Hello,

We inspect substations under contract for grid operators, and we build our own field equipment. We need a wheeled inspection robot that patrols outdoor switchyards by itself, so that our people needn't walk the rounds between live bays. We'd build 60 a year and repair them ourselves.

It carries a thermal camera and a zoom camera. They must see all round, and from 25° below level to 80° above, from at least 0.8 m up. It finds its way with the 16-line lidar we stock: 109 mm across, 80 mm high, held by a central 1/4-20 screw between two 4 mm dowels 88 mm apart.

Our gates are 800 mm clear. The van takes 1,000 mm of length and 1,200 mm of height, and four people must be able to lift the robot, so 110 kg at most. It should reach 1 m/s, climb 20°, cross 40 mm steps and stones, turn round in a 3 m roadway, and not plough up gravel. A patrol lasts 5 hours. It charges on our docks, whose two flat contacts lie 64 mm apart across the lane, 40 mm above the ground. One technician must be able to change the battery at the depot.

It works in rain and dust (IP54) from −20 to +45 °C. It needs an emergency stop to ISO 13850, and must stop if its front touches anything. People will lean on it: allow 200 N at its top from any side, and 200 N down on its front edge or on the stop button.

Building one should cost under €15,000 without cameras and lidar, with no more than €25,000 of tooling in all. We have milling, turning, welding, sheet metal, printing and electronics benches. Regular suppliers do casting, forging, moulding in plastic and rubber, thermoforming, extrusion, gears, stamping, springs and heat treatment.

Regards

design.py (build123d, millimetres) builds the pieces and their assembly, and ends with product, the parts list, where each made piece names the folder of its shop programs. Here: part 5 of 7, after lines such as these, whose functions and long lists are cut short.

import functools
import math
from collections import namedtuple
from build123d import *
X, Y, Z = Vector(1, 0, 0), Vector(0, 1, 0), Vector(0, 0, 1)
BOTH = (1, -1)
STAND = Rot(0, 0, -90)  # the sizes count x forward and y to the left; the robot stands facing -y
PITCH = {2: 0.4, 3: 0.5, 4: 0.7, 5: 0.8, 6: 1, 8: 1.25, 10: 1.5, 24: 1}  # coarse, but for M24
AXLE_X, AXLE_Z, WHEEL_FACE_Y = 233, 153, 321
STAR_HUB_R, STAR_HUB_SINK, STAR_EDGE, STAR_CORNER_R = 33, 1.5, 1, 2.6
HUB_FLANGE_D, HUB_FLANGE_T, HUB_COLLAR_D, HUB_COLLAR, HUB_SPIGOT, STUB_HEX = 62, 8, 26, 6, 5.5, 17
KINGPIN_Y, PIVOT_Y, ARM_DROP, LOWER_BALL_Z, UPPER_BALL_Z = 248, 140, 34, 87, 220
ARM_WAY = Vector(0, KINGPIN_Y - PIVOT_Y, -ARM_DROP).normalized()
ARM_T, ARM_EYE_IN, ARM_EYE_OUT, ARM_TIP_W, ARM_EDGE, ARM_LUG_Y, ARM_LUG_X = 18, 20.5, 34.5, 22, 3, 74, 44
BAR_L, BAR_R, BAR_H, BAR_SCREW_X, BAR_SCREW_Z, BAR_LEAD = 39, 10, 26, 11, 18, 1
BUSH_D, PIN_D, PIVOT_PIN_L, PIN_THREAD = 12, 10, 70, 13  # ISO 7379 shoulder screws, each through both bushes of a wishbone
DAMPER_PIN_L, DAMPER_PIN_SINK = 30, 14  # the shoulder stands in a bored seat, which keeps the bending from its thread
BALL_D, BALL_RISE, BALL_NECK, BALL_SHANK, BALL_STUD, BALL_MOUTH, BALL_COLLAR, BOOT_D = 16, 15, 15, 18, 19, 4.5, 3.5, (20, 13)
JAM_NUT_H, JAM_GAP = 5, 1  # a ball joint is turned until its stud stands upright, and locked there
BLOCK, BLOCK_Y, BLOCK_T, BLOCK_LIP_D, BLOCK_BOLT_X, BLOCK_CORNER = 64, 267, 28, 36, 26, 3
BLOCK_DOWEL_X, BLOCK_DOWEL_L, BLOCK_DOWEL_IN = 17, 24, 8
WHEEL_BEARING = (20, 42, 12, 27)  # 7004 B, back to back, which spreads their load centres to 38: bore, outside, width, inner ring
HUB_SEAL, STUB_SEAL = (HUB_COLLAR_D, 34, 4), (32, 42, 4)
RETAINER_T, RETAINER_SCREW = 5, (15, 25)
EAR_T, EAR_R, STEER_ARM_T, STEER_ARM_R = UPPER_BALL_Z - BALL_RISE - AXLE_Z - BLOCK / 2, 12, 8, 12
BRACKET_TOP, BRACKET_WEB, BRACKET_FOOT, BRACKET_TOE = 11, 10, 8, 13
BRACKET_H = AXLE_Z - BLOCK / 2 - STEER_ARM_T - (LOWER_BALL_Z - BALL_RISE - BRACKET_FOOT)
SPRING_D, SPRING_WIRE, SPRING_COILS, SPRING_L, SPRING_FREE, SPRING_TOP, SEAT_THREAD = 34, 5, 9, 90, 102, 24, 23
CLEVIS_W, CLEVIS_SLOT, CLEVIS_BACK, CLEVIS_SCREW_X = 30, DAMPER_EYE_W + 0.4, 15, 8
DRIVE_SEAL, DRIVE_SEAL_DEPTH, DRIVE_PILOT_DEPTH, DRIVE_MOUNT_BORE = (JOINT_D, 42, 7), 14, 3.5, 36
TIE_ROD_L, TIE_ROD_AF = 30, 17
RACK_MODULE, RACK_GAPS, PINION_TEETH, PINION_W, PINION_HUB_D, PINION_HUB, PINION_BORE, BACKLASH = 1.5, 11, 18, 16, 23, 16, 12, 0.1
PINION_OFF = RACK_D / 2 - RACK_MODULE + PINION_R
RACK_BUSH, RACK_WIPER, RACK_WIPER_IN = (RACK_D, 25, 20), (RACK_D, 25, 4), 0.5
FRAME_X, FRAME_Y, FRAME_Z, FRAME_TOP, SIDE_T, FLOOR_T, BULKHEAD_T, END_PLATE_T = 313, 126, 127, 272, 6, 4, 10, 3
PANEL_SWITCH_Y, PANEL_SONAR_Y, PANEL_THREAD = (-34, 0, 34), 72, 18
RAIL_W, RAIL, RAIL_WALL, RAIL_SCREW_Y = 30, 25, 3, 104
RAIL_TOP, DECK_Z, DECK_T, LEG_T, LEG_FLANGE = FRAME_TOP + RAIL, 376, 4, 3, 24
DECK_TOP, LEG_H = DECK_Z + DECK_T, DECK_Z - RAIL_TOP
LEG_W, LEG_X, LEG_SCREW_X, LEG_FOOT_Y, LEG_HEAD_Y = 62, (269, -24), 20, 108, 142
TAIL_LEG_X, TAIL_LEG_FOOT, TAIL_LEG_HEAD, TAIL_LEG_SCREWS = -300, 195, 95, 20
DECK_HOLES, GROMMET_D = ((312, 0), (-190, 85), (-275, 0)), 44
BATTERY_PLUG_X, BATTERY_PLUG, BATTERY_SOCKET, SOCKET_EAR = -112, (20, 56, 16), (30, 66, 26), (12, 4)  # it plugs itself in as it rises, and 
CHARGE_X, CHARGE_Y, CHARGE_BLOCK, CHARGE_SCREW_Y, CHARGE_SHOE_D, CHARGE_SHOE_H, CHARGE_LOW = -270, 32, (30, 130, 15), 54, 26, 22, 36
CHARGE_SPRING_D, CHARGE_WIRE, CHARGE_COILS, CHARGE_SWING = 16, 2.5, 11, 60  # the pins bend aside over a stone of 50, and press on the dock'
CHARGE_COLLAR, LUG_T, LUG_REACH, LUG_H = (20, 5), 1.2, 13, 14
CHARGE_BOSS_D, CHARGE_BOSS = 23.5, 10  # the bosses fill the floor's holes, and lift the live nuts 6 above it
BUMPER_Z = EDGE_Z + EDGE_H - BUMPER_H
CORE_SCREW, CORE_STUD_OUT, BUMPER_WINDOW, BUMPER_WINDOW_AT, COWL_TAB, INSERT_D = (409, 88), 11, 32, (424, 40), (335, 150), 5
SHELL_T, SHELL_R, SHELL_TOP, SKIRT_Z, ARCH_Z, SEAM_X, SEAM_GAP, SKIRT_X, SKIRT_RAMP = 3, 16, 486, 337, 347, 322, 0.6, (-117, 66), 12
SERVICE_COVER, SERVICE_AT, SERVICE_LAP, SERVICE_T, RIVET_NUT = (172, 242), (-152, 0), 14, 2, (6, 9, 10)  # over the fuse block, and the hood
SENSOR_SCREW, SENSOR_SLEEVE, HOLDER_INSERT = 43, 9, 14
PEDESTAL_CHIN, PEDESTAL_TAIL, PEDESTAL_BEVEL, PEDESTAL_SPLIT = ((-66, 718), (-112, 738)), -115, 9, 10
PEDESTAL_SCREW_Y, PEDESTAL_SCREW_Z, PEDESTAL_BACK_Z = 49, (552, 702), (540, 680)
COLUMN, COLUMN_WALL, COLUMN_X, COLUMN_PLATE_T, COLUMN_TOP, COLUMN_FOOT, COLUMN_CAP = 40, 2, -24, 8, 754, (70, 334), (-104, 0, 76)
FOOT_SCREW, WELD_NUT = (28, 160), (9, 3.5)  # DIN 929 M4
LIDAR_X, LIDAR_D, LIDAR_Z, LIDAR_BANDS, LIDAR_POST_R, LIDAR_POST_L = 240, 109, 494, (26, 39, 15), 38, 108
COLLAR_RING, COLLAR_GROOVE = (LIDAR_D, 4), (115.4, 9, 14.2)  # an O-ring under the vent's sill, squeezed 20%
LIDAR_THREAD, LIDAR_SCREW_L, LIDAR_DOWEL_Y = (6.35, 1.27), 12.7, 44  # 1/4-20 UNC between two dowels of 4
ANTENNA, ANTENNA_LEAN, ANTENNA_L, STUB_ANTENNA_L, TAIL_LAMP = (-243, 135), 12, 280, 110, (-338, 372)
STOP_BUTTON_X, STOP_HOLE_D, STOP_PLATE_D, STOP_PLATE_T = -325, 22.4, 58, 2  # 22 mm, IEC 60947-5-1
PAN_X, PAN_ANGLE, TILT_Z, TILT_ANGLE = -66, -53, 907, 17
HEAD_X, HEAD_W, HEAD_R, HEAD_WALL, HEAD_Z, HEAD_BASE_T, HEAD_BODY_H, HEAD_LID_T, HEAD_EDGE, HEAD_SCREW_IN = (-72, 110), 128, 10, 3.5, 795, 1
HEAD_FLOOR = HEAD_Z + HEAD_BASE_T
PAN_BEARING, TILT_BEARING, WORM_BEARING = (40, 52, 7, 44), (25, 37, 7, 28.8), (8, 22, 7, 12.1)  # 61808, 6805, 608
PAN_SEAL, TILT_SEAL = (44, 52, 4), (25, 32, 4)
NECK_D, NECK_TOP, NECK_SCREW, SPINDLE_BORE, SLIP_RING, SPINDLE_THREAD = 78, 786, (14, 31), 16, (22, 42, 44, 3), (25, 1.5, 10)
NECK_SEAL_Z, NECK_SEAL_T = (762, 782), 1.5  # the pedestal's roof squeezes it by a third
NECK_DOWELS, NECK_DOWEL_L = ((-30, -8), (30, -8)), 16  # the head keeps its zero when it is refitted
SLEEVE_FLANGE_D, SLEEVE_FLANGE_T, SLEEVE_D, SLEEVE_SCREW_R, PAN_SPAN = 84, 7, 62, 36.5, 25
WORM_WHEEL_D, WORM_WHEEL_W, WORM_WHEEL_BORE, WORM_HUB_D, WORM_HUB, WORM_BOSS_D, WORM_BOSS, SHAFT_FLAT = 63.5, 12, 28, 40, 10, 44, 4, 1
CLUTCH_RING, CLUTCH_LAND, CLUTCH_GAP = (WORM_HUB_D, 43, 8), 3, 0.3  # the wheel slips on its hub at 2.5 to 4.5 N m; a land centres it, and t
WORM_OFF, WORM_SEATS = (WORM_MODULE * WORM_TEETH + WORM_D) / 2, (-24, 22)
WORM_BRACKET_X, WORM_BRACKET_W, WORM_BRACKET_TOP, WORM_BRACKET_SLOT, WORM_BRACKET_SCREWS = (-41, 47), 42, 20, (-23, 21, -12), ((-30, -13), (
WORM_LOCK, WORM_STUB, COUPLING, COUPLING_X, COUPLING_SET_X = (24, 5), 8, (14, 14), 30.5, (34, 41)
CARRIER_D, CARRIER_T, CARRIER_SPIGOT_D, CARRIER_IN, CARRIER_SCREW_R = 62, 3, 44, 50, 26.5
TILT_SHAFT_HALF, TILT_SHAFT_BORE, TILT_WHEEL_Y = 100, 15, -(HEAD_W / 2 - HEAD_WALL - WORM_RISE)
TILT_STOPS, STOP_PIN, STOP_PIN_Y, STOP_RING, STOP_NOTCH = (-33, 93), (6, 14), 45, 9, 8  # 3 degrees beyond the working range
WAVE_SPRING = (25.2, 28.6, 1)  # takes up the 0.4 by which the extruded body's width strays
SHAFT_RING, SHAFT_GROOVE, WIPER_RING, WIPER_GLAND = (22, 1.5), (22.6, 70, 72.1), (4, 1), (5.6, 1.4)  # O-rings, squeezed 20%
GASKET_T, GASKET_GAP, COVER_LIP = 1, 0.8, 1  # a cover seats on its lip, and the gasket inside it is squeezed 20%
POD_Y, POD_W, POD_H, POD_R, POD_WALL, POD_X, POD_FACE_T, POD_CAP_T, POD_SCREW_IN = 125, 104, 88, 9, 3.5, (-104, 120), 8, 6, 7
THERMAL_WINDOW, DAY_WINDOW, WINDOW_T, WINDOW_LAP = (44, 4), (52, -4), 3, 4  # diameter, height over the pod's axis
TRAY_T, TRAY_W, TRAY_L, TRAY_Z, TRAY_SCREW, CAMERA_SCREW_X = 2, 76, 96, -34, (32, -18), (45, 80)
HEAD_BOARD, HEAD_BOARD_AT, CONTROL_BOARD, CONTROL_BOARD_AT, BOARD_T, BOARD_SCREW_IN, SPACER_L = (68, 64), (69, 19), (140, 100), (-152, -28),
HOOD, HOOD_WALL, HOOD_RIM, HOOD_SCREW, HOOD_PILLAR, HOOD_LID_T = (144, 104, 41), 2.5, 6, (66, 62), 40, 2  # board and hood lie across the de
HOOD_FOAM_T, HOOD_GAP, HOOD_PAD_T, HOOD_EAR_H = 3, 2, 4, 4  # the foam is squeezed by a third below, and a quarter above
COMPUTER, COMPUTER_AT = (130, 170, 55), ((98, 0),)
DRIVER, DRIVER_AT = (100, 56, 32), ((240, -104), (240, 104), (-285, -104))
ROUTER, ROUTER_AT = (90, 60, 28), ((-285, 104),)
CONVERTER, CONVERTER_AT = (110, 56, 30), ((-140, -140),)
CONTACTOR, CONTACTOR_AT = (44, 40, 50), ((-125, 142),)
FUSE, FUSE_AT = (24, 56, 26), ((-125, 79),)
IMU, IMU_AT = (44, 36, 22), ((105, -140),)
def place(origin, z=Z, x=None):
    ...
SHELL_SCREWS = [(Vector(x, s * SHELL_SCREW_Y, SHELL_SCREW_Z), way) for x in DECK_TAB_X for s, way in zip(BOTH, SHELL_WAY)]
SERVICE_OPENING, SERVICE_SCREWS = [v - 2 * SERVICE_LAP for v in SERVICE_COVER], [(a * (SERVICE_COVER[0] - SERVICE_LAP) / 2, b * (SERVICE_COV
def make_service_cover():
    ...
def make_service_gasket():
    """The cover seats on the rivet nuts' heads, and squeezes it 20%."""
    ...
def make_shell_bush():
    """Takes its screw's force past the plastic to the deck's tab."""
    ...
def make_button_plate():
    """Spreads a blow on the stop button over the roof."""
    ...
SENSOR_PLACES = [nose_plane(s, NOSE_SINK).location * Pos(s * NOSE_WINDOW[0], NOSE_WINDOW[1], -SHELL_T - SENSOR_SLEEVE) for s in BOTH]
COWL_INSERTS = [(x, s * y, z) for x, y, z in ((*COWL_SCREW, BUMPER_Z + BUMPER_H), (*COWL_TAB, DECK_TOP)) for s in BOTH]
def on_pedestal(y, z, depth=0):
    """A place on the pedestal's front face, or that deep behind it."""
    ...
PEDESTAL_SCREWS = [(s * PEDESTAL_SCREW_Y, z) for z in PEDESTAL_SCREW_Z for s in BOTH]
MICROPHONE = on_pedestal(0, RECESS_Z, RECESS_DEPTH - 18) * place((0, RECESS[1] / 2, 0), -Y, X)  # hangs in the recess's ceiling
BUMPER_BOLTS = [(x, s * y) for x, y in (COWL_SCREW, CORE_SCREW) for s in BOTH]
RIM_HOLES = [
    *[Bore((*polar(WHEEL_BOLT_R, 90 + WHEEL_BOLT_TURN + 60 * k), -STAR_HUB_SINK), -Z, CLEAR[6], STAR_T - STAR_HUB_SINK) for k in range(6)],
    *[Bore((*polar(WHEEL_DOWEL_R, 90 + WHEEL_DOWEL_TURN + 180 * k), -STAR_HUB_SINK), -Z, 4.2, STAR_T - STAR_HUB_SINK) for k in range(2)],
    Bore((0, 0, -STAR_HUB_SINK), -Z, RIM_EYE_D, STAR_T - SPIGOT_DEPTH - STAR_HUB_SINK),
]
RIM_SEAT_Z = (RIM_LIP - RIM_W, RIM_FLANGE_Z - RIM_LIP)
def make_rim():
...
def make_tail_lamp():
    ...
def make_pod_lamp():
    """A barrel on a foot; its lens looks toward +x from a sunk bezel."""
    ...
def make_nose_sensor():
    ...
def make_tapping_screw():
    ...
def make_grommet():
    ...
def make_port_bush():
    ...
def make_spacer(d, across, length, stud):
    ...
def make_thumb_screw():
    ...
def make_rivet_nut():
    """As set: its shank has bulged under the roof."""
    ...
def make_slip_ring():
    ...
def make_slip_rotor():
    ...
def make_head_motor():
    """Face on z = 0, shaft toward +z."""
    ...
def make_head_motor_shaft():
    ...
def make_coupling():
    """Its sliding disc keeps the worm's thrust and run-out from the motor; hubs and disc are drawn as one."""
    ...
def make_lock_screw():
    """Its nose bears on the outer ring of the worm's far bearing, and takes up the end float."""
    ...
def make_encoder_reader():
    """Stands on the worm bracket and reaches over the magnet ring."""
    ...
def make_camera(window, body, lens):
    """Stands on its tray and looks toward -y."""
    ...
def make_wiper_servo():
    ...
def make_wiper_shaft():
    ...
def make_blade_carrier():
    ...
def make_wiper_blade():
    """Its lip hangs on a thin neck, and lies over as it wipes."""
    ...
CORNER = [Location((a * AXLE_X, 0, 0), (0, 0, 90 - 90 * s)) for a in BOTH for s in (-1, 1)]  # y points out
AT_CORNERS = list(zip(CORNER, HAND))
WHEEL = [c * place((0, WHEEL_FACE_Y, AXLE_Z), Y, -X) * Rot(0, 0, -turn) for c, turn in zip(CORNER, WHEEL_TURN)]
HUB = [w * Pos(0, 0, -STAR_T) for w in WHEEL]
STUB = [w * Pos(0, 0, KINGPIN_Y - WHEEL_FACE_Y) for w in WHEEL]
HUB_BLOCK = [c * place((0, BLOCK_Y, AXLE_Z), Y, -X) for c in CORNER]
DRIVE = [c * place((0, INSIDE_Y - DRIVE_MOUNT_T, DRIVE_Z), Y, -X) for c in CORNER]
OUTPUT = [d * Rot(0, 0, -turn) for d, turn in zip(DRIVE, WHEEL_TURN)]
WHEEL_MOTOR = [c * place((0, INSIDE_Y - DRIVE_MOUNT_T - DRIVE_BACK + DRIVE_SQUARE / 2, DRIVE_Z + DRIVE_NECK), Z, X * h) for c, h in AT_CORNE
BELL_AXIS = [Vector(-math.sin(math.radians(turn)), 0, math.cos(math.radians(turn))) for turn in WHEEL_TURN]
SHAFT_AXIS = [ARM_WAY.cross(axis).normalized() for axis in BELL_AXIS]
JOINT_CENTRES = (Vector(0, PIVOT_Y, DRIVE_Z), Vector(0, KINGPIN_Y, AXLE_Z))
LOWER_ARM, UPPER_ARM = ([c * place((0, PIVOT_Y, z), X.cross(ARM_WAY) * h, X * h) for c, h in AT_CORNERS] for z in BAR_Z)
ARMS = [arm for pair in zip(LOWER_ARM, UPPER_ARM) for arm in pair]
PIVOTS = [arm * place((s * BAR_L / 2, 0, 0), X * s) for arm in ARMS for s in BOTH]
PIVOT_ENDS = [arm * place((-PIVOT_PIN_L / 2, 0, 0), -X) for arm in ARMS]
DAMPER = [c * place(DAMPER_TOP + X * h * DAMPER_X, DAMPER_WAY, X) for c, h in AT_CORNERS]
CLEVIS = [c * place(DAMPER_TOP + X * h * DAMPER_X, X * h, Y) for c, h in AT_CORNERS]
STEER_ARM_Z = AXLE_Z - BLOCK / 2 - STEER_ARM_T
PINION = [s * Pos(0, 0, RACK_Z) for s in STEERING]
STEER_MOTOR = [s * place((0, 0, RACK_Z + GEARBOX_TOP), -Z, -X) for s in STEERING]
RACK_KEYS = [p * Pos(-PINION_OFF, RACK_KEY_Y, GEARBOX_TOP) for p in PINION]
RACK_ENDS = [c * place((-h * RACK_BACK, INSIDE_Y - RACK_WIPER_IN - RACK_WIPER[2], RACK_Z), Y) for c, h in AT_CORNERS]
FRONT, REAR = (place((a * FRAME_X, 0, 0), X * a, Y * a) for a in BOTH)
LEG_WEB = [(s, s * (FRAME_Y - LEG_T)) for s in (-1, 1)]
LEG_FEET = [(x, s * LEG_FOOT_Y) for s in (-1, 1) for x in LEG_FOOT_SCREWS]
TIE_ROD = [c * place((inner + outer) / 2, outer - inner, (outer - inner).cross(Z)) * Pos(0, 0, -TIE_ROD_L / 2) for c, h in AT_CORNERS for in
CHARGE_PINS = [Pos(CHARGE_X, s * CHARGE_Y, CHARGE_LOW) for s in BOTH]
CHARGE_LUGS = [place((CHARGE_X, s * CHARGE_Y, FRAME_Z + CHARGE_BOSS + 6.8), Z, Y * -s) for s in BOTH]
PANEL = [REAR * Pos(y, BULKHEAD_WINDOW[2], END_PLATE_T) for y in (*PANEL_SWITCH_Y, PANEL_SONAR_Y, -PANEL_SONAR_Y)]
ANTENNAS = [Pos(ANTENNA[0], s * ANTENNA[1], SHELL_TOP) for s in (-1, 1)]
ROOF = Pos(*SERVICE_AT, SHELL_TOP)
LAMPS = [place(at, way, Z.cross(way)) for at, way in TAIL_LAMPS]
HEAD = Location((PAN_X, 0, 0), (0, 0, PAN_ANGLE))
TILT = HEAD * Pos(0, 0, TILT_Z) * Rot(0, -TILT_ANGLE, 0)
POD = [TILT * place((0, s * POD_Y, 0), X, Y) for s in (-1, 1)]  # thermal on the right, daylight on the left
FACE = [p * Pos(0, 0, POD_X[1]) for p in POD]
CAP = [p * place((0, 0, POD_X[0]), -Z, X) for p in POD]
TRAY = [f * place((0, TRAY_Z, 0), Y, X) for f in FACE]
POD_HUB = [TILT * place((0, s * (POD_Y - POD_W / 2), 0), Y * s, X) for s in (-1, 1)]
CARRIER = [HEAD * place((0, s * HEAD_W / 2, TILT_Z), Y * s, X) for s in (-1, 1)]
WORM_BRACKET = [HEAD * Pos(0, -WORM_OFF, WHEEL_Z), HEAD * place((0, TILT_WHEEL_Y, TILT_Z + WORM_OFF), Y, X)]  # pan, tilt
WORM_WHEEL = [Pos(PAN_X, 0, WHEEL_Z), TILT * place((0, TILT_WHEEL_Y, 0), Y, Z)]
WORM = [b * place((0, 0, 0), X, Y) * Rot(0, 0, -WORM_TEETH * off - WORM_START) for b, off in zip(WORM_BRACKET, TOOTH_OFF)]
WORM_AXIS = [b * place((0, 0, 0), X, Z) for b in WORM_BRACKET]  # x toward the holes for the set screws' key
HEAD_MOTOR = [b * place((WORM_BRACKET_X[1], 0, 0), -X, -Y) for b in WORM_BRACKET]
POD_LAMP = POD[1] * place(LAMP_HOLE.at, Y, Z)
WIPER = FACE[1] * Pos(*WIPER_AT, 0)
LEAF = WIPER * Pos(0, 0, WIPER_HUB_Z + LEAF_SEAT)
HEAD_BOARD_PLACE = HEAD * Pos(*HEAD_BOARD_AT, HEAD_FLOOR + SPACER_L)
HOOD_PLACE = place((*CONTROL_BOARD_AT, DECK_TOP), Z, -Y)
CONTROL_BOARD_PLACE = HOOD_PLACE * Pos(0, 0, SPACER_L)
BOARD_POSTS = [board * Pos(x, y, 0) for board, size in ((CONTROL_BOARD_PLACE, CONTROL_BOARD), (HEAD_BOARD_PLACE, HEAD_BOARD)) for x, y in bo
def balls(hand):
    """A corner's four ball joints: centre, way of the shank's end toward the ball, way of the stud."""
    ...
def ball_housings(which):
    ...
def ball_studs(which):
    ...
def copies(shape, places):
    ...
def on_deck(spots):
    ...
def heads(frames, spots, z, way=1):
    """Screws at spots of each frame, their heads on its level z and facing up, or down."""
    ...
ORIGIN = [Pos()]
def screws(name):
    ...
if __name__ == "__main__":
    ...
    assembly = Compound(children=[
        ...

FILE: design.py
        *copies(make_bulkhead(), [end * Pos(0, 0, -BULKHEAD_T) for end in (FRONT, REAR)]),  # Bulkhead
        STAND * FRONT * make_front_plate(),  # Front plate-1
        STAND * REAR * make_rear_panel(),  # Rear panel-1
        STAND * Pos(0, -RAIL_Y, FRAME_TOP + RAIL / 2) * make_rail(-1),  # Right rail-1
        STAND * Pos(0, RAIL_Y, FRAME_TOP + RAIL / 2) * make_rail(1),  # Left rail-1
        *copies(make_nut(5, 8, 4.7, 1.5), heads(ORIGIN, LEG_FEET, RAIL_TOP - RAIL_WALL, -1)),  # Leg nut
        *copies(make_deck_leg(), [place((x + s * LEG_W / 2, y, RAIL_TOP), Y * s, X * -s) for s, y in LEG_WEB for x in LEG_X]),  # Deck leg
        STAND * place((TAIL_LEG_X, LEG_WEB[0][1], RAIL_TOP), -Y, X) * make_tail_leg(-1),  # Right tail leg-1
        STAND * place((TAIL_LEG_X, LEG_WEB[1][1], RAIL_TOP), Y, -X) * make_tail_leg(1),  # Left tail leg-1
        STAND * Pos(0, 0, DECK_Z) * make_deck(),  # Deck-1
        STAND * Pos(COLUMN_X, 0, DECK_TOP) * make_column_foot(),  # Column foot-1
        STAND * Pos(COLUMN_X, 0, DECK_TOP + COLUMN_PLATE_T) * make_column(),  # Column-1
        *copies(make_nut(4, *WELD_NUT), [place((COLUMN_X - COLUMN / 2, 0, z), -X) for z in PEDESTAL_BACK_Z]),  # Weld nut
        STAND * Pos(PAN_X, 0, COLUMN_TOP - COLUMN_PLATE_T) * make_column_cap(),  # Column cap-1
        *copies(make_lidar_post(), [Pos(LIDAR_X + x, y, DECK_TOP) for x, y in LIDAR_POSTS]),  # Lidar post
        STAND * Pos(LIDAR_X, 0, LIDAR_Z - LIDAR_SEAT_T) * make_lidar_seat(),  # Lidar seat-1
        *copies(make_disc(4, 10), heads([Pos(LIDAR_X, 0, 0)], LIDAR_DOWELS, LIDAR_Z - LIDAR_SEAT_T)),  # Lidar dowel
        STAND * place((LIDAR_X, 0, LIDAR_Z - LIDAR_SEAT_T), -Z) * make_lidar_screw(),  # Lidar screw-1
        STAND * Pos(CHARGE_X, 0, FRAME_Z - CHARGE_BLOCK[2]) * make_charging_block(),  # Charging block-1
        *copies(make_turned(CHARGE_PIN_PROFILE, CHARGE_PIN_HOLES), CHARGE_PINS),  # Charging pin
        *copies(make_ring(CHARGE_SPRING_D - 2 * CHARGE_WIRE, CHARGE_SPRING_D, CHARGE_SPRING_L), [p * Pos(0, 0, CHARGE_SHOE_H) for p in CHARGE_PINS]),  # Contact spring
        *copies(make_turned(CHARGE_STUD_PROFILE, CHARGE_STUD_HOLES), CHARGE_PINS),  # Charging stud
        *copies(make_nut(8, 13, 6.8), [Pos(CHARGE_X, s * CHARGE_Y, FRAME_Z + CHARGE_BOSS) for s in BOTH]),  # Charging pin nut
        *copies(make_cable_lug(), CHARGE_LUGS),  # Cable lug
        *copies(make_nut(8, 13, 4), [lug * Pos(0, 0, LUG_T) for lug in CHARGE_LUGS]),  # Lug nut
        *copies(make_rim(), WHEEL),  # Rim
        *copies(make_tyre(), [w * Pos(0, 0, sum(RIM_SEAT_Z) / 2) for w in WHEEL]),  # Tyre
        *copies(make_wheel_hub(), HUB),  # Wheel hub
        *copies(make_turned(END_WASHER_PROFILE), [h * Pos(0, 0, HUB_SPIGOT) for h in HUB]),  # End washer
        *copies(make_ring(6.4, 12, 1.6), heads(WHEEL, [h.at[:2] for h in RIM_HOLES[:6]], -STAR_HUB_SINK)),  # Wheel washer
        *copies(make_disc(4, 20), heads(HUB, [h.at[:2] for h in RIM_HOLES[6:8]], 1 - HUB_FLANGE_T)),  # Wheel dowel
        *copies(make_hub_block(), HUB_BLOCK),  # Hub block
        *copies(make_bearing(WHEEL_BEARING, False), [b * Pos(0, 0, z) for b in HUB_BLOCK for z in (WHEEL_BEARING[2], 0)]),  # Wheel bearing inner
        *copies(make_bearing(WHEEL_BEARING, True), [b * Pos(0, 0, z) for b in HUB_BLOCK for z in (WHEEL_BEARING[2], 0)]),  # Wheel bearing outer
        *copies(make_bearing_retainer(), [b * Pos(0, 0, -RETAINER_T) for b in HUB_BLOCK]),  # Bearing retainer
        *copies(make_lip_seal(HUB_SEAL), [b * Pos(0, 0, BLOCK_T - HUB_SEAL[2]) for b in HUB_BLOCK]),  # Hub seal
        *copies(make_lip_seal(STUB_SEAL), [b * Pos(0, 0, -RETAINER_T) for b in HUB_BLOCK]),  # Stub seal
        *copies(make_disc(4, BLOCK_DOWEL_L), [c * place((x, KINGPIN_Y + y, AXLE_Z + up * (BLOCK / 2 - BLOCK_DOWEL_IN)), Z * up) for c in CORNER for up in BOTH for x, y in BLOCK_DOWELS]),  # Knuckle dowel
        *copies(make_upper_ear(), [c * Pos(0, KINGPIN_Y, AXLE_Z + BLOCK / 2) for c in CORNER]),  # Upper ear
        *copies(make_steering_arm(), [c * place((0, KINGPIN_Y, STEER_ARM_Z + STEER_ARM_T * (h < 0)), Z * h, X * h) for c, h in AT_CORNERS]),  # Steering arm
        *copies(make_lower_bracket(), [c * Pos(0, KINGPIN_Y, STEER_ARM_Z - BRACKET_H) for c in CORNER]),  # Lower bracket
        *copies(make_wishbone(True), LOWER_ARM),  # Lower wishbone
        *copies(make_wishbone(False), UPPER_ARM),  # Upper wishbone
        *copies(make_bush(), [p * Pos(0, 0, ARM_EYE_IN - BAR_L / 2) for p in PIVOTS]),  # Pivot bush

        *copies(make_shoulder_screw(PIVOT_PIN_L), [p * place((0, 0, 0), -Z) for p in PIVOT_ENDS]),  # Pivot screw
        *copies(make_ring(8.4, 16, 1.6), PIVOT_ENDS),  # Pivot washer
        *copies(make_nut(8, 13, 6.8, 2.4), [p * Pos(0, 0, 1.6) for p in PIVOT_ENDS]),  # Pivot nut
        *copies(make_shoulder_screw(DAMPER_PIN_L), [arm * place(LUG_HOLE.at, X) for arm in LOWER_ARM]),  # Shoulder screw
        *copies(make_pivot_bar(), [c * place((0, PIVOT_Y, z), X * up, Y) for c in CORNER for z, up in zip(BAR_Z, BOTH)]),  # Pivot bar
        *copies(make_ball_housing(), ball_housings(slice(3))),  # Ball housing
        *copies(make_ball_stud(), ball_studs(slice(3))),  # Ball stud
        *copies(make_ball_boot(), ball_housings(slice(3))),  # Ball boot
        *copies(make_ball_housing(), ball_housings(slice(3, 4))),  # Rack ball housing
        *copies(make_ball_stud(), ball_studs(slice(3, 4))),  # Rack ball stud
        *copies(make_ball_boot(), ball_housings(slice(3, 4))),  # Rack ball boot
        *copies(make_nut(10, 16, JAM_NUT_H), [arm * place((0, ARM_TIP, 0), Y, X) for arm in ARMS]),  # Jam nut
        *copies(make_nut(8, 13, 6.8, 2.4), [c * place(at + stud * (BALL_RISE + t), stud) for c, h in AT_CORNERS for (at, way, stud), t in zip(balls(h)[::2], (BRACKET_FOOT, STEER_ARM_T))]),  # Ball nut
        *copies(make_tie_rod(), TIE_ROD),  # Tie rod
        *copies(make_nut(10, 16, JAM_NUT_H), [t * Pos(0, 0, TIE_ROD_L) for t in TIE_ROD]),  # Tie rod nut
        *copies(make_nut(10, 16, JAM_NUT_H), [t * Pos(0, 0, -JAM_NUT_H) for t in TIE_ROD]),  # Left-hand nut
        *copies(make_damper_mount(), CLEVIS),  # Damper mount
        *copies(make_eye_sleeve(), [c * Pos(0, 0, -CLEVIS_SLOT / 2) for c in CLEVIS]),  # Eye sleeve
        *copies(make_damper_body(), DAMPER),  # Damper body
        *copies(make_damper_rod(), DAMPER),  # Damper rod
        *copies(make_ring(SPRING_D - 2 * SPRING_WIRE, SPRING_D, SPRING_L), [d * Pos(0, 0, SPRING_TOP) for d in DAMPER]),  # Spring
        *copies(make_ring(SEAT_THREAD, SPRING_D + 2, 6), [d * Pos(0, 0, SPRING_TOP + SPRING_L) for d in DAMPER]),  # Spring seat
        *copies(make_stub_axle(), STUB),  # Stub axle
        *copies(make_ball_cage(), [c * place(at, b.cross(a), b) for c, a, b in zip(CORNER, BELL_AXIS, SHAFT_AXIS) for at in JOINT_CENTRES]),  # Ball cage
        *copies(make_half_shaft(), [c * place(JOINT_CENTRES[0], ARM_WAY, X) for c in CORNER]),  # Half shaft
        *copies(make_shaft_boot(), [c * place(at, ARM_WAY * s, X) for c in CORNER for at, s in zip(JOINT_CENTRES, BOTH)]),  # Shaft boot
        *copies(make_drive_bell(), [o * place((0, 0, DRIVE_FACE), -Z, -X) for o in OUTPUT]),  # Drive bell
        *copies(make_drive_mount(), DRIVE),  # Drive mount
        *copies(make_lip_seal(DRIVE_SEAL), [d * Pos(0, 0, DRIVE_SEAL_DEPTH - DRIVE_SEAL[2]) for d in DRIVE]),  # Drive seal
        *copies(make_reducer(), DRIVE),  # Wheel reducer
        *copies(make_wheel_motor(), WHEEL_MOTOR),  # Wheel motor
        *copies(make_splined_shaft(), OUTPUT),  # Wheel drive shaft
        *copies(make_steering_housing(), PINION),  # Steering housing
        *copies(make_rack(), [p * Pos(-PINION_OFF, 0, 0) for p in PINION]),  # Rack
        *copies(make_rack_key(), RACK_KEYS),  # Rack key
        *copies(make_pinion(), PINION),  # Pinion
        *copies(make_ring(RACK_BUSH[0] + 0.02, RACK_BUSH[1] + 0.04, 0, -RACK_BUSH[2]), RACK_ENDS),  # Rack guide
        *copies(make_lip_seal(RACK_WIPER), RACK_ENDS),  # Rack wiper
        *copies(make_steering_motor(), STEER_MOTOR),  # Steering motor
        *copies(make_keyed_shaft(PINION_BORE, STEER_SHAFT_L, PINION_KEY[0], 20, 15), [m * Rot(0, 0, 90) for m in STEER_MOTOR]),  # Steering motor shaft
        STAND * Pos(0, 0, FRAME_Z) * make_battery(),  # Battery-1
        STAND * Pos(BATTERY_PLUG_X, 0, DECK_Z) * make_battery_socket(),  # Battery socket-1
        *copies(make_box(COMPUTER, True, 12), on_deck(COMPUTER_AT)),  # Computer
        *copies(make_box(DRIVER, True, 8), on_deck(DRIVER_AT)),  # Servo driver
        *copies(make_box(ROUTER, False, 6), on_deck(ROUTER_AT)),  # Router
        *copies(make_box(CONVERTER, True), on_deck(CONVERTER_AT)),  # Converter
        *copies(make_box(CONTACTOR, False, 6), on_deck(CONTACTOR_AT)),  # Contactor
        *copies(make_box(FUSE, False, 6), on_deck(FUSE_AT)),  # Fuse holder
        *copies(make_box(IMU), on_deck(IMU_AT)),  # Inertial unit
        STAND * CONTROL_BOARD_PLACE * make_board(CONTROL_BOARD),  # Control board-1
        STAND * HOOD_PLACE * make_board_hood(),  # Board hood-1
        STAND * HOOD_PLACE * make_hood_gasket(),  # Hood gasket-1
        *copies(make_cable_pad(), [HOOD_PLACE * Pos(0, 0, HOOD_LID_Z - HOOD_PAD_T)]),  # Cable pad
        STAND * HOOD_PLACE * Pos(0, 0, HOOD_LID_Z) * make_hood_lid(),  # Hood lid-1
        *copies(make_spacer(4, 7, HOOD_PILLAR, 8), heads(ORIGIN, HOOD_SCREWS, DECK_TOP + HOOD_EAR_H)),  # Hood pillar
        *copies(make_thumb_screw(), heads(ORIGIN, HOOD_SCREWS, DECK_TOP + HOOD_LID_Z + HOOD_LID_T)),  # Hood screw
        *copies(make_rivet_nut(), heads([ROOF], SERVICE_SCREWS, 0)),  # Rivet nut
        STAND * ROOF * make_service_gasket(),  # Service gasket-1
        STAND * ROOF * Pos(0, 0, GASKET_GAP) * make_service_cover(),  # Service cover-1
        STAND * HEAD_BOARD_PLACE * make_board(HEAD_BOARD),  # Head board-1
        *copies(make_spacer(3, 5.5, SPACER_L, 5), [p * Pos(0, 0, -SPACER_L) for p in BOARD_POSTS]),  # Board spacer
        *copies(make_grommet(), [Pos(x, y, DECK_Z) for x, y in DECK_HOLES]),  # Grommet
        STAND * Pos(LIDAR_X, 0, LIDAR_Z) * make_lidar(0),  # Lidar base-1
        STAND * Pos(LIDAR_X, 0, LIDAR_Z) * make_lidar(1),  # Lidar window-1
        STAND * Pos(LIDAR_X, 0, LIDAR_Z) * make_lidar(2),  # Lidar cap-1
        *copies(make_antenna(ANTENNA_L), ANTENNAS[:1]),  # Whip antenna
        *copies(make_antenna(STUB_ANTENNA_L), ANTENNAS[1:]),  # Short antenna
        STAND * Pos(STOP_BUTTON_X, 0, SHELL_TOP) * make_panel_part(22, 30, 8, 40, 40),  # Stop button-1
        STAND * place((STOP_BUTTON_X, 0, SHELL_TOP - SHELL_T), -Z) * make_button_plate(),  # Button plate-1
        *copies(make_shell_bush(), [place(at, way) for at, way in SHELL_SCREWS]),  # Shell bush
        STAND * place((STOP_BUTTON_X, 0, SHELL_TOP - SHELL_T - STOP_PLATE_T), -Z) * make_nut(22, 27, 5),  # Stop button nut-1
        *copies(make_tail_lamp(), LAMPS),  # Tail lamp
        *copies(make_nut(8, 13, 4), [p * place((0, 0, -wall), -Z) for p, wall in zip((*LAMPS, POD_LAMP), (SHELL_T, SHELL_T, POD_WALL))]),  # Lamp nut
        *copies(make_panel_part(PANEL_THREAD, 23, 7, 28), PANEL[:1]),  # Key switch
        *copies(make_panel_part(PANEL_THREAD, 22, 2.5, 28), PANEL[1:3]),  # Push button
        *copies(make_panel_part(PANEL_THREAD, 22, 4, 30), PANEL[3:]),  # Ultrasonic sensor
        *copies(make_nut(PANEL_THREAD, 22, 3), [p * place((0, 0, -END_PLATE_T), -Z) for p in PANEL]),  # Panel nut
        STAND * MICROPHONE * make_panel_part(12, 15, 2, 14),  # Microphone-1
        *copies(make_nut(12, 16, 4), [p * place((0, 0, -SHELL_T), -Z) for p in (*ANTENNAS, MICROPHONE)]),  # Small nut
        *copies(make_nose_sensor(), SENSOR_PLACES),  # Obstacle sensor
        *copies(make_tapping_screw(), heads(SENSOR_PLACES, [(0, s * SENSOR_SCREW) for s in BOTH], -2.5, -1)),  # Sensor screw
        *copies(make_ring(4, INSERT_D, 0, -6), [place(p, -Z) for p in COWL_INSERTS + [(x, y, BUMPER_Z) for x, y in BUMPER_BOLTS[2:]]] + [on_pedestal(y, z, PEDESTAL_SPLIT) for y, z in PEDESTAL_SCREWS]),  # Insert
        STAND * Pos(PAN_X, 0, COLUMN_TOP) * make_pan_spindle(),  # Pan spindle-1
        STAND * Pos(PAN_X, 0, 0) * make_ring(NECK_D, NECK_D + 2 * NECK_SEAL_T, *NECK_SEAL_Z[::-1]),  # Neck seal-1
        *copies(make_disc(4, NECK_DOWEL_L), heads([Pos(PAN_X, 0, COLUMN_TOP)], NECK_DOWELS, -NECK_DOWEL_L / 2)),  # Neck dowel
        STAND * Pos(PAN_X, 0, COLUMN_TOP + 7) * make_slip_ring(),  # Slip ring-1
        STAND * Pos(PAN_X, 0, COLUMN_TOP + 7) * make_slip_rotor(),  # Slip ring rotor-1
        STAND * WORM_WHEEL[0] * Pos(0, 0, WORM_WHEEL_W / 2 + WORM_HUB) * make_ring(SPINDLE_THREAD[0], 38, 7),  # Spindle nut-1
        STAND * HEAD * Pos(0, 0, HEAD_Z) * make_turned(SLEEVE_PROFILE, SLEEVE_HOLES),  # Pan sleeve-1
        *copies(make_bearing(PAN_BEARING, False), [Pos(PAN_X, 0, HEAD_Z + z) for z in (0, PAN_SPAN - PAN_BEARING[2])]),  # Pan bearing inner
        *copies(make_bearing(PAN_BEARING, True), [Pos(PAN_X, 0, HEAD_Z + z) for z in (0, PAN_SPAN - PAN_BEARING[2])]),  # Pan bearing outer
        STAND * Pos(PAN_X, 0, HEAD_Z - PAN_SEAL[2] - 2) * make_lip_seal(PAN_SEAL),  # Pan seal-1
        STAND * Pos(PAN_X, 0, HEAD_Z + PAN_BEARING[2]) * make_pan_spacer(),  # Pan spacer-1
        *copies(make_head_gasket(), [HEAD * Pos(0, 0, z) for z in (HEAD_FLOOR, HEAD_FLOOR + HEAD_BODY_H - GASKET_T)]),  # Head gasket
        STAND * HEAD * Pos(0, 0, HEAD_Z) * make_head_base(),  # Head base-1
        STAND * HEAD * Pos(0, 0, HEAD_FLOOR) * make_head_body(),  # Head body-1
        STAND * HEAD * Pos(0, 0, HEAD_FLOOR + HEAD_BODY_H) * make_head_lid(),  # Head lid-1
        *copies(make_worm_bracket(), WORM_BRACKET),  # Worm bracket
        *copies(make_worm(), WORM),  # Worm
        *copies(make_worm_wheel(), WORM_WHEEL),  # Worm wheel
        *copies(make_clutch_hub(), WORM_WHEEL),  # Clutch hub
        *copies(make_ring(*CLUTCH_RING), [w * Pos(0, 0, CLUTCH_LAND - WORM_WHEEL_W / 2) for w in WORM_WHEEL]),  # Clutch ring
        *copies(make_bearing(WORM_BEARING, False), [w * Pos(0, 0, z) for w in WORM for z in (WORM_ENDS[0], WORM_SEATS[1])]),  # Worm bearing inner
        *copies(make_bearing(WORM_BEARING, True), [w * Pos(0, 0, z) for w in WORM for z in (WORM_ENDS[0], WORM_SEATS[1])]),  # Worm bearing outer
        *copies(make_key(), WORM_WHEEL),  # Wheel key
        *copies(make_head_motor(), HEAD_MOTOR),  # Head motor
        *copies(make_head_motor_shaft(), [w * place((0, 0, WORM_BRACKET_X[1]), -Z, X) for w in WORM_AXIS]),  # Head motor shaft
        *copies(make_coupling(), [w * Pos(0, 0, COUPLING_X) for w in WORM_AXIS]),  # Worm coupling
        *copies(make_lock_screw(), WORM_AXIS),  # Worm lock screw
        *copies(make_ring(WORM_HUB_D + 0.02, 58, 3), [w * Pos(0, 0, WORM_WHEEL_W / 2 + CLUTCH_GAP) for w in WORM_WHEEL]),  # Encoder ring
        *copies(make_encoder_reader(), [b * Pos(0, 0, WORM_BRACKET_TOP) for b in WORM_BRACKET]),  # Encoder reader
        STAND * TILT * place((0, 0, 0), Y, X) * make_tilt_shaft(),  # Tilt shaft-1
        STAND * TILT * place((0, TILT_SHOULDERS[0], 0), Y, X) * make_ring(*WAVE_SPRING),  # Wave spring-1
        *copies(make_o_ring(*SHAFT_RING), [TILT * place((0, s * sum(SHAFT_GROOVE[1:]) / 2, 0), Y, X) for s in (-1, 1)]),  # Shaft O-ring
        STAND * TILT * place((0, TILT_PORT.at[2], -TILT_PORT.at[1]), -Z) * make_port_bush(),  # Port bush-1
        *copies(make_turned(CARRIER_PROFILE, CARRIER_HOLES), CARRIER[:1]),  # Tilt carrier
        *copies(make_stop_carrier(), CARRIER[1:]),  # Stop carrier
        STAND * TILT * Pos(0, STOP_PIN_Y, TILT_SHAFT_BORE / 2) * make_disc(*STOP_PIN),  # Stop pin-1
        *copies(make_bearing(TILT_BEARING, False), [c * Pos(0, 0, CARRIER_END) for c in CARRIER]),  # Tilt bearing inner
        *copies(make_bearing(TILT_BEARING, True), [c * Pos(0, 0, CARRIER_END) for c in CARRIER]),  # Tilt bearing outer
        *copies(make_lip_seal(TILT_SEAL), [c * Pos(0, 0, CARRIER_T - 2 - TILT_SEAL[2]) for c in CARRIER]),  # Tilt seal
        *copies(make_turned(POD_HUB_PROFILE, POD_HUB_HOLES), POD_HUB),  # Pod hub
        STAND * POD[0] * Rot(0, 0, 180) * make_thermal_pod(),  # Thermal pod-1
        *copies(make_daylight_pod(), POD[1:]),  # Daylight pod
        *copies(make_thermal_face(), FACE[:1]),  # Thermal face
        *copies(make_daylight_face(), FACE[1:]),  # Daylight face
        *copies(make_pod_gasket(), [cover * Pos(0, 0, -GASKET_T) for pair in zip(FACE, CAP) for cover in pair]),  # Pod gasket
        *copies(make_pod_cap(), CAP),  # Pod cap
        STAND * FACE[0] * Pos(0, THERMAL_WINDOW[1], 1) * make_disc(THERMAL_WINDOW[0] + 2 * WINDOW_LAP - 1, WINDOW_T),  # Germanium window-1
        STAND * FACE[1] * Pos(0, DAY_WINDOW[1], POD_FACE_T - WINDOW_T) * make_disc(DAY_WINDOW[0] - 1, WINDOW_T),  # Glass window-1
        *copies(make_camera_tray(), TRAY),  # Camera tray
        STAND * TRAY[0] * Pos(0, 0, TRAY_T) * make_camera(THERMAL_WINDOW, (46, 60), 42),  # Thermal camera-1
        STAND * TRAY[1] * Pos(0, 0, TRAY_T) * make_camera(DAY_WINDOW, (50, 64), 44),  # Zoom camera-1
        STAND * POD_LAMP * make_pod_lamp(),  # Pod lamp-1
        STAND * WIPER * make_wiper_servo(),  # Wiper servo-1
        STAND * WIPER * make_wiper_shaft(),  # Wiper shaft-1
        STAND * WIPER * Pos(0, 0, WIPER_GLAND[1] / 2) * make_o_ring(*WIPER_RING),  # Wiper O-ring-1
        STAND * WIPER * Pos(0, 0, WIPER_HUB_Z) * make_wiper_hub(),  # Wiper hub-1
        STAND * LEAF * make_wiper_arm(),  # Wiper arm-1
        STAND * WIPER * Pos(0, 0, POD_FACE_T) * make_blade_carrier(),  # Blade carrier-1
        STAND * WIPER * Pos(0, 0, POD_FACE_T) * make_wiper_blade(),  # Wiper blade-1
        *screws("Wheel bolt"),  # Wheel bolt
        *screws("Hub screw"),  # Hub screw
        *screws("Retainer screw"),  # Retainer screw
        *screws("Knuckle bolt"),  # Knuckle bolt
        *screws("Damper bolt"),  # Damper bolt
        *screws("Pivot bar screw"),  # Pivot bar screw
        *screws("Damper mount screw"),  # Damper mount screw
        *screws("Drive screw"),  # Drive screw
        *screws("Guide screw"),  # Guide screw
        *screws("Steering motor screw"),  # Steering motor screw
        *screws("Rack key screw"),  # Rack key screw
        *screws("Pinion set screw"),  # Pinion set screw
        *screws("Floor screw"),  # Floor screw
        *screws("Side screw"),  # Side screw
        *screws("Battery screw"),  # Battery screw
        *screws("Hatch screw"),  # Hatch screw
        *screws("Catch screw"),  # Catch screw
        *screws("Socket screw"),  # Socket screw
        *screws("Charging block screw"),  # Charging block screw
        *screws("Rail screw"),  # Rail screw
        *screws("Leg screw"),  # Leg screw
        *screws("Deck screw"),  # Deck screw
        *screws("Column screw"),  # Column screw
        *screws("Foot screw"),  # Foot screw
        *screws("Service screw"),  # Service screw
        *screws("Box screw"),  # Box screw
        *screws("Board screw"),  # Board screw
        *screws("Post screw"),  # Post screw
        *screws("Seat screw"),  # Seat screw
        *screws("Bumper screw"),  # Bumper screw
        *screws("Panel screw"),  # Panel screw
        *screws("Core screw"),  # Core screw
        *screws("Gusset screw"),  # Gusset screw
        *screws("Cowl bolt"),  # Cowl bolt
        *screws("Cowl screw"),  # Cowl screw
        *screws("Shell screw"),  # Shell screw
        *screws("Pedestal screw"),  # Pedestal screw

        *screws("Pedestal front screw"),  # Pedestal front screw
        *screws("Neck screw"),  # Neck screw
        *screws("Slip ring screw"),  # Slip ring screw
        *screws("Sleeve screw"),  # Sleeve screw
        *screws("Pan bracket screw"),  # Pan bracket screw
        *screws("Tilt bracket screw"),  # Tilt bracket screw
        *screws("Motor screw"),  # Motor screw
        *screws("Reader screw"),  # Reader screw
        *screws("Worm set screw"),  # Worm set screw
        *screws("Wheel set screw"),  # Wheel set screw
        *screws("Base screw"),  # Base screw
        *screws("Lid screw"),  # Lid screw
        *screws("Carrier screw"),  # Carrier screw
        *screws("Pod hub screw"),  # Pod hub screw
        *screws("Pod set screw"),  # Pod set screw
        *screws("Face screw"),  # Face screw
        *screws("Cap screw"),  # Cap screw
        *screws("Tray screw"),  # Tray screw
        *screws("Camera screw"),  # Camera screw
        *screws("Servo screw"),  # Servo screw
        *screws("Wiper set screw"),  # Wiper set screw
        *screws("Wiper arm screw"),  # Wiper arm screw
        *screws("Blade screw"),  # Blade screw
    ])

    # ------------------------------------------------------------ pieces

    def made(material, finish, **more):
        return {"material": material, "finish": finish, **more}

    def bought(name, finish, grams=None, holes=(), **more):
        threads = [{"male": False, "d": h.d, "pitch": PITCH[h.d], "from": Vector(h.at), "to": Vector(h.at) + Vector(h.way) * h.depth} for h in holes]
        return {"bought": name, "finish": finish, **({"grams": grams} if grams else {}), **({"threads": threads} if threads else {}), **more}

    def thread(male, d, pitch, start, end):
        return {"male": male, "d": d, "pitch": pitch, "from": Z * start, "to": Z * end}

    ALU, SHEET_ALU, PROFILE, STAINLESS, STEEL = "aluminium 6061-T6", "aluminium 5052-H32", "aluminium 6063-T6", "stainless steel 304", "mild steel S235"
    GLOSS, BLACK, GREY, SILVER, DARK = "#14161a paint", "black paint", "#3c3f44 paint", "#d9dbde paint", "#26282b plastic"
    STONE, SLATE = "#9b9890 paint", "#77766f paint"
    GEARMOTOR = "servo gearmotor 36 V 200 W 3000 rpm, right-angle planetary 40:1, output splined DIN 5480 W16, with 24 V brake and its hand release, and 2500-line encoder, IP65"
    STEER_GEARMOTOR = "servo gearmotor 36 V 60 W 3000 rpm, planetary 50:1, with brake and absolute encoder, IP65"
    CV_SHAFT = "half shaft with two booted constant-velocity ball joints of 40, socket DIN 5480 N16 and stub axle 20, 30 degrees, 120 N m"
    BALL_JOINT, DAMPER_UNIT = "angle ball joint with boot, stud M8, shank M10, 30 degrees each way", "oil damper with a rubber bump stop inside, 153 between eyes when extended, 15.5 stroke"
    LEFT_BALL_JOINT = BALL_JOINT.replace("M10", "M10 left-hand")
    BALL_SHANK_THREAD, BALL_STUD_THREAD = {"male": True, "d": 10, "pitch": 1.5, "from": Y * -BALL_NECK, "to": Y * (-BALL_NECK - BALL_SHANK)}, thread(True, 8, 1.25, -BALL_RISE, -BALL_RISE - BALL_STUD)
    HEAD_STEPPER, WIPER_SERVO, WIPER_BLADE = "stepper motor NEMA 17 x 48, 2 A, 0.59 N m held, 0.42 N m at 480 rpm on 24 V, shaft cut to 9", "micro servo 5 V 2 W 0.2 N m", "wiper blade 62 on its carrier"
    CLUTCH_WHEEL = "throated worm wheel CuSn12, module 1.25, 48 teeth, for a single-start worm of 14, on a steel hub of bore 28 with keyway, with a tolerance ring that slips at 2.5 to 4.5 N m"
    LIDAR, SLIP_RING_UNIT = "lidar, 16 lines, 109 x 80, 24 V 12 W", "capsule slip ring 22 mm, two Ethernet channels and 6 x 5 A"
    made_pieces = {
        "Shell": made("ABS", GLOSS), "Cowl": made("ABS", GLOSS), "Sensor holder": made("ABS", "black plastic"), "Cowl lug": made("ABS", "black plastic"),
        "Pedestal": made("PA12", "#232936 paint"), "Pedestal front": made("PA12", "#232936 paint", inside=BLACK), "Lidar collar": made("PA12", GLOSS),
        "Seam gutter": made("PA12", "black plastic"), "Roof upstand": made("PA12", "black plastic"), "Column seal": made("foam", "black rubber"),
        "Bumper plate": made(STAINLESS, "stainless steel"), "Bumper gusset": made(STEEL, BLACK), "Bumper core": made("PA12", GREY),
        "Floor": made(SHEET_ALU, BLACK), "Battery hatch": made(SHEET_ALU, BLACK), "Jack plate": made(SHEET_ALU, BLACK), "Side plate": made(ALU, GREY), "Bulkhead": made(ALU, "aluminium"), "Front plate": made(SHEET_ALU, STONE), "Rear panel": made(SHEET_ALU, GREY),
        "Right rail": made(PROFILE, BLACK), "Left rail": made(PROFILE, BLACK), "Deck leg": made(SHEET_ALU, STONE), "Right tail leg": made(SHEET_ALU, GREY), "Left tail leg": made(SHEET_ALU, GREY), "Deck": made(SHEET_ALU, BLACK),
        "Column foot": made(STEEL, BLACK), "Column": made(STEEL, BLACK), "Column cap": made(STEEL, BLACK), "Lidar post": made(ALU, "aluminium"), "Lidar seat": made(ALU, "aluminium"),
        "Charging block": made("acetal (POM)", "black plastic"), "Charging pin": made("brass C360", "nickel"),
        "Charging stud": made("brass C360", "nickel", threads=[thread(True, 8, 1.25, *CHARGE_THREAD)]), "Contact spring": made("spring steel", "tin"),
        "Rim": made("aluminium A356", GLOSS), "Wheel hub": made("steel C45", "zinc steel"), "End washer": made("stainless steel 303", "stainless steel"),
        "Hub block": made(ALU, SLATE), "Bearing retainer": made(ALU, "aluminium"), "Upper ear": made(ALU, SLATE), "Steering arm": made("structural steel S355", "zinc steel"), "Lower bracket": made("aluminium 7075-T6", SLATE),
        "Lower wishbone": made(ALU, GREY), "Upper wishbone": made(ALU, GREY), "Pivot bar": made(ALU, BLACK), "Damper mount": made(ALU, BLACK), "Tie rod": made("stainless steel 303", "stainless steel"),
        "Eye sleeve": made("stainless steel 303", "stainless steel"), "Spring": made("spring steel", "#1683d8 paint"), "Drive mount": made(ALU, "aluminium"),
        "Steering housing": made(ALU, "aluminium"), "Rack": made("stainless steel 420", "stainless steel"), "Rack key": made("phosphor bronze", "bronze"), "Pinion": made("steel C45", "blackened steel"),
        "Service cover": made(SHEET_ALU, GLOSS), "Service gasket": made("rubber EPDM", "black rubber"), "Hood lid": made(SHEET_ALU, "aluminium"),
        "Board hood": made("PA12", "black plastic"), "Hood gasket": made("foam", "black rubber"), "Cable pad": made("foam", "black rubber"), "Button plate": made(STAINLESS, "stainless steel"), "Shell bush": made("stainless steel 303", "stainless steel"),
        "Head gasket": made("rubber EPDM", "black rubber"), "Pod gasket": made("rubber EPDM", "black rubber"), "Pan spacer": made(ALU, "aluminium"),
        "Control board": made("FR4", "green"), "Head board": made("FR4", "green"),
        "Pan spindle": made("aluminium 7075-T6", BLACK, threads=[thread(True, *SPINDLE_THREAD[:2], SPINDLE_STEPS[3] + 2.5, SPINDLE_TOP)]), "Pan sleeve": made(ALU, "aluminium"),
        "Head base": made(ALU, SILVER), "Head body": made(PROFILE, SILVER), "Head lid": made(ALU, SILVER),
        "Worm bracket": made(ALU, "aluminium"), "Worm": made("case-hardening steel 16MnCr5", "steel"),
        "Tilt shaft": made("stainless steel 303", "stainless steel"), "Tilt carrier": made(ALU, BLACK), "Stop carrier": made(ALU, BLACK), "Pod hub": made(ALU, "aluminium"),
        "Thermal pod": made(PROFILE, SILVER), "Daylight pod": made(PROFILE, SILVER), "Thermal face": made(ALU, SILVER), "Daylight face": made(ALU, SILVER), "Pod cap": made(ALU, SILVER),
        "Camera tray": made(SHEET_ALU, "aluminium"), "Wiper hub": made(ALU, BLACK), "Wiper arm": made("stainless spring steel 301", "blackened steel", flexible=True),
    }
    bought_pieces = {
        "Tyre": bought("microcellular solid tyre 12 x 3.5, 306 x 88, stretched onto a 218 rim", "black rubber", 2100, material="rubber NR"),
        "Safety edge": bought("safety edge 17 x 21, two normally closed loops, mitred to the bumper", "#34363a rubber", 150, material="rubber EPDM"),
        "Charging pin nut": {"bought": "ISO4032 M8"}, "Ball nut": {"bought": "ISO7040 M8"}, "Core nut": {"bought": "ISO10511 M4"}, "Gusset nut": {"bought": "ISO7040 M5"}, "Leg nut": {"bought": "ISO7040 M5"}, "Lamp nut": {"bought": "ISO4035 M8"},
        "Wheel washer": {"bought": "ISO7089 M6"}, "Wheel dowel": {"bought": "ISO2338 4x20"}, "Insert": {"bought": "INSERT M4x6"}, "Sensor screw": {"bought": "TAPPING 2.9x9.5"},
        **{f"{use} bearing {ring}": {"bought": f"BEARING {size}"} for use, size in (("Tilt", 6805), ("Worm", 608)) for ring in ("inner", "outer")},
        **{f"Wheel bearing {ring}": bought("angular contact ball bearing 7004-B-2RS 20 x 42 x 12", "steel", grams) for ring, grams in (("inner", 24), ("outer", 42))},
        **{f"Pan bearing {ring}": bought("ball bearing 61808-2RS 40 x 52 x 7", "steel", grams) for ring, grams in (("inner", 13), ("outer", 21))},
        "Pivot bush": bought("flanged polymer bush 10 x 12 x 15", "#4a4a48 plastic", 1, material="acetal (POM)"),
        **{name: bought(f"shoulder screw ISO 7379 10 x {length}, M8", "blackened steel", grams, threads=[thread(True, 8, 1.25, 0, -PIN_THREAD)]) for name, length, grams in (("Shoulder screw", DAMPER_PIN_L, 32), ("Pivot screw", PIVOT_PIN_L, 57))},
        "Pivot washer": {"bought": "ISO7089 M8"}, "Pivot nut": {"bought": "ISO7040 M8"}, "Jam nut": {"bought": "ISO4035 M10"}, "Knuckle dowel": {"bought": f"ISO2338 4x{BLOCK_DOWEL_L}"},
        "Ball boot": bought(BALL_JOINT, "black rubber", 1, material="rubber CR"), "Rack ball boot": bought(LEFT_BALL_JOINT, "black rubber", 1, material="rubber CR"),
        "Rack guide": bought("sintered bronze bush 20 x 25 x 20", "bronze", 24, material="sintered bronze"), "Rack wiper": bought("wiper seal 20 x 25 x 4", "black rubber", 1, material="rubber NBR"),
        "Hub seal": bought("lip seal 26 x 34 x 4", "black rubber", 2, material="rubber NBR"), "Stub seal": bought("lip seal 32 x 42 x 4", "black rubber", 4, material="rubber NBR"),
        "Battery socket": bought("floating blind-mate socket, 2 x 75 A, 2 x 25 A and signals, IP65 when mated", DARK, 70),
        "Ball housing": bought(BALL_JOINT, GREY, 50, threads=[BALL_SHANK_THREAD]), "Ball stud": bought(BALL_JOINT, "blackened steel", 28, threads=[BALL_STUD_THREAD]),
        "Rack ball housing": bought(LEFT_BALL_JOINT, GREY, 50, threads=[BALL_SHANK_THREAD]), "Rack ball stud": bought(LEFT_BALL_JOINT, "blackened steel", 28, threads=[BALL_STUD_THREAD]),
        "Tie rod nut": {"bought": "ISO4035 M10"}, "Left-hand nut": bought("thin nut M10 left-hand, 16 across flats", "zinc steel", 6, threads=[thread(False, 10, 1.5, 0, JAM_NUT_H)]),
        "Clinch nut": {"bought": "CLINCH M5"}, "Weld nut": bought("hexagon weld nut DIN 929 M4", BLACK, 1.3, material=STEEL, threads=[thread(False, 4, 0.7, 0, WELD_NUT[1])]),
        "Lug nut": {"bought": "ISO4035 M8"}, "Cable lug": bought("angled ring terminal M8, 4 mm2", "tin", 4, material="copper"),
        "Lidar dowel": {"bought": "ISO2338 4x10"}, "Lidar screw": bought("button head screw 1/4-20 x 1/2", "stainless steel", 5, threads=[thread(True, *LIDAR_THREAD, 0, -LIDAR_SCREW_L)]),
        "Wheel key": bought("parallel key DIN 6885 A 4 x 4 x 18", "steel", 2), "Wave spring": bought("nested wave spring 25.2 x 28.6, free 2.2, 80 N at 1", "stainless steel", 1),
        "Shaft O-ring": {"bought": "ORING 22x1.5"}, "Wiper O-ring": {"bought": "ORING 4x1"}, "Collar O-ring": {"bought": "ORING {}x{}".format(*COLLAR_RING)},
        "Neck seal": bought("self-adhesive closed-cell foam tape 20 x 1.5", "black rubber", 1, material="foam"),
        "Worm wheel": bought(CLUTCH_WHEEL, "bronze", 160, material="phosphor bronze"), "Clutch hub": bought(CLUTCH_WHEEL, "steel", 135, CLUTCH_HUB_HOLES), "Clutch ring": bought(CLUTCH_WHEEL, "stainless steel", 4),
        "Damper body": bought(DAMPER_UNIT, "aluminium", 110), "Damper rod": bought(DAMPER_UNIT, "chrome", 60, threads=[thread(True, SEAT_THREAD, 1, SPRING_TOP + SPRING_L - 6, SPRING_TOP + SPRING_L + 8)]),
        "Spring seat": bought("preload ring M23 x 1, 36 across", "aluminium", 10, threads=[thread(False, SEAT_THREAD, 1, 0, 6)]),
        "Stub axle": bought(CV_SHAFT, "blackened steel", 220, STUB_HOLES), "Ball cage": bought(CV_SHAFT, "steel", 25), "Half shaft": bought(CV_SHAFT, "blackened steel", 260), "Drive bell": bought(CV_SHAFT, "blackened steel", 205),
        "Shaft boot": bought(CV_SHAFT, "black rubber", 13, material="rubber CR"),
        "Drive seal": bought("lip seal 32 x 42 x 7", "black rubber", 6, material="rubber NBR"), "Pan seal": bought("lip seal 44 x 52 x 4", "black rubber", 4, material="rubber NBR"), "Tilt seal": bought("lip seal 25 x 32 x 4", "black rubber", 2, material="rubber NBR"),
        "Wheel reducer": bought(GEARMOTOR, "aluminium", 1450, REDUCER_HOLES), "Wheel motor": bought(GEARMOTOR, BLACK, 1350), "Wheel drive shaft": bought(GEARMOTOR, "steel", 90),
        "Steering motor": bought(STEER_GEARMOTOR, BLACK, 1150), "Steering motor shaft": bought(STEER_GEARMOTOR, "steel", 60),
        "Battery": bought("LiFePO4 pack 38.4 V 50 Ah, IP65, with protection board, thermistors, heater, CAN, and a sunk blind-mate plug that is dead until mated, its charge poles behind a 25 A fuse and a blocking diode", "#2f4d73 plastic", 18000, BATTERY_HOLES),
        "Computer": bought("fanless industrial computer 24 V 30 W with CAN and RS-485, IP65", "aluminium", 1400), "Servo driver": bought("two-axis servo driver 20 to 60 V, 2 x 20 A peak, with CAN, safe torque off, safe direction inputs and through terminals for the brakes, IP65", BLACK, 300),
        "Router": bought("wireless router and Ethernet switch 24 V 6 W, IP65", "#2f4d73 paint", 220), "Converter": bought("DC converter 36 V to 24 V 240 W, IP67", "aluminium", 350),
        "Contactor": bought("sealed DC contactor 60 V 80 A with precharge, mirror contact and through studs for minus, coil 24 V 3 W", DARK, 190), "Fuse holder": bought("sealed fuse block with minus bar and fuses 58 V, 40 A and 10 A", "#b3261e plastic", 50), "Inertial unit": bought("inertial unit 5 V 0.5 W, IP67", "#d9731a paint", 55),
        "Board spacer": bought("hexagon spacer M3 x 8, male and female", "brass", 2, threads=[thread(True, 3, 0.5, 0, -5), thread(False, 3, 0.5, SPACER_L, 1.5)]),
        "Hood pillar": bought("hexagon spacer M4 x 40, male and female", "brass", 13, threads=[thread(True, 4, 0.7, 0, -8), thread(False, 4, 0.7, HOOD_PILLAR, HOOD_PILLAR - 9.5)]),
        "Hood screw": bought("knurled thumb screw DIN 464 M4 x 8", "stainless steel", 8, threads=[thread(True, 4, 0.7, 0, -8)]),
        "Rivet nut": bought("blind rivet nut M4, flat head, grip 3", "aluminium", 0.6, threads=[thread(False, 4, 0.7, GASKET_GAP, -RIVET_NUT[2])], set=True),
        "Port bush": bought("cable bush 14", "black plastic", 0.3, material="PA6"),
        "Grommet": bought("grommet 44 for 4 mm sheet", "black rubber", 4, material="rubber EPDM"),
        "Lidar base": bought(LIDAR, "aluminium", 420, threads=[thread(False, *LIDAR_THREAD, 0, 9)]), "Lidar cap": bought(LIDAR, "aluminium", 120),
        "Lidar window": bought(LIDAR, "#0d6fc0 paint", 330),
        "Whip antenna": bought("loaded whip antenna 300, M12 foot", "#55585e paint", 70, threads=[thread(True, 12, 1, 0, -14)]), "Short antenna": bought("whip antenna 130, M12 foot", "#55585e paint", 55, threads=[thread(True, 12, 1, 0, -14)]),
        "Stop button": bought("emergency stop button 22 mm, latching, two normally closed contacts, 24 V 3 A", "red plastic", 60, threads=[thread(True, 22, 1.5, 0, -16)]),
        "Stop button nut": bought("panel nut M22 x 1.5", DARK, 3, threads=[thread(False, 22, 1.5, 0, 5)]),
        "Tail lamp": bought("LED tail lamp 24 V 1 W", "#d3182a plastic", 20, threads=[thread(True, 8, 1.25, 0, -14)]),
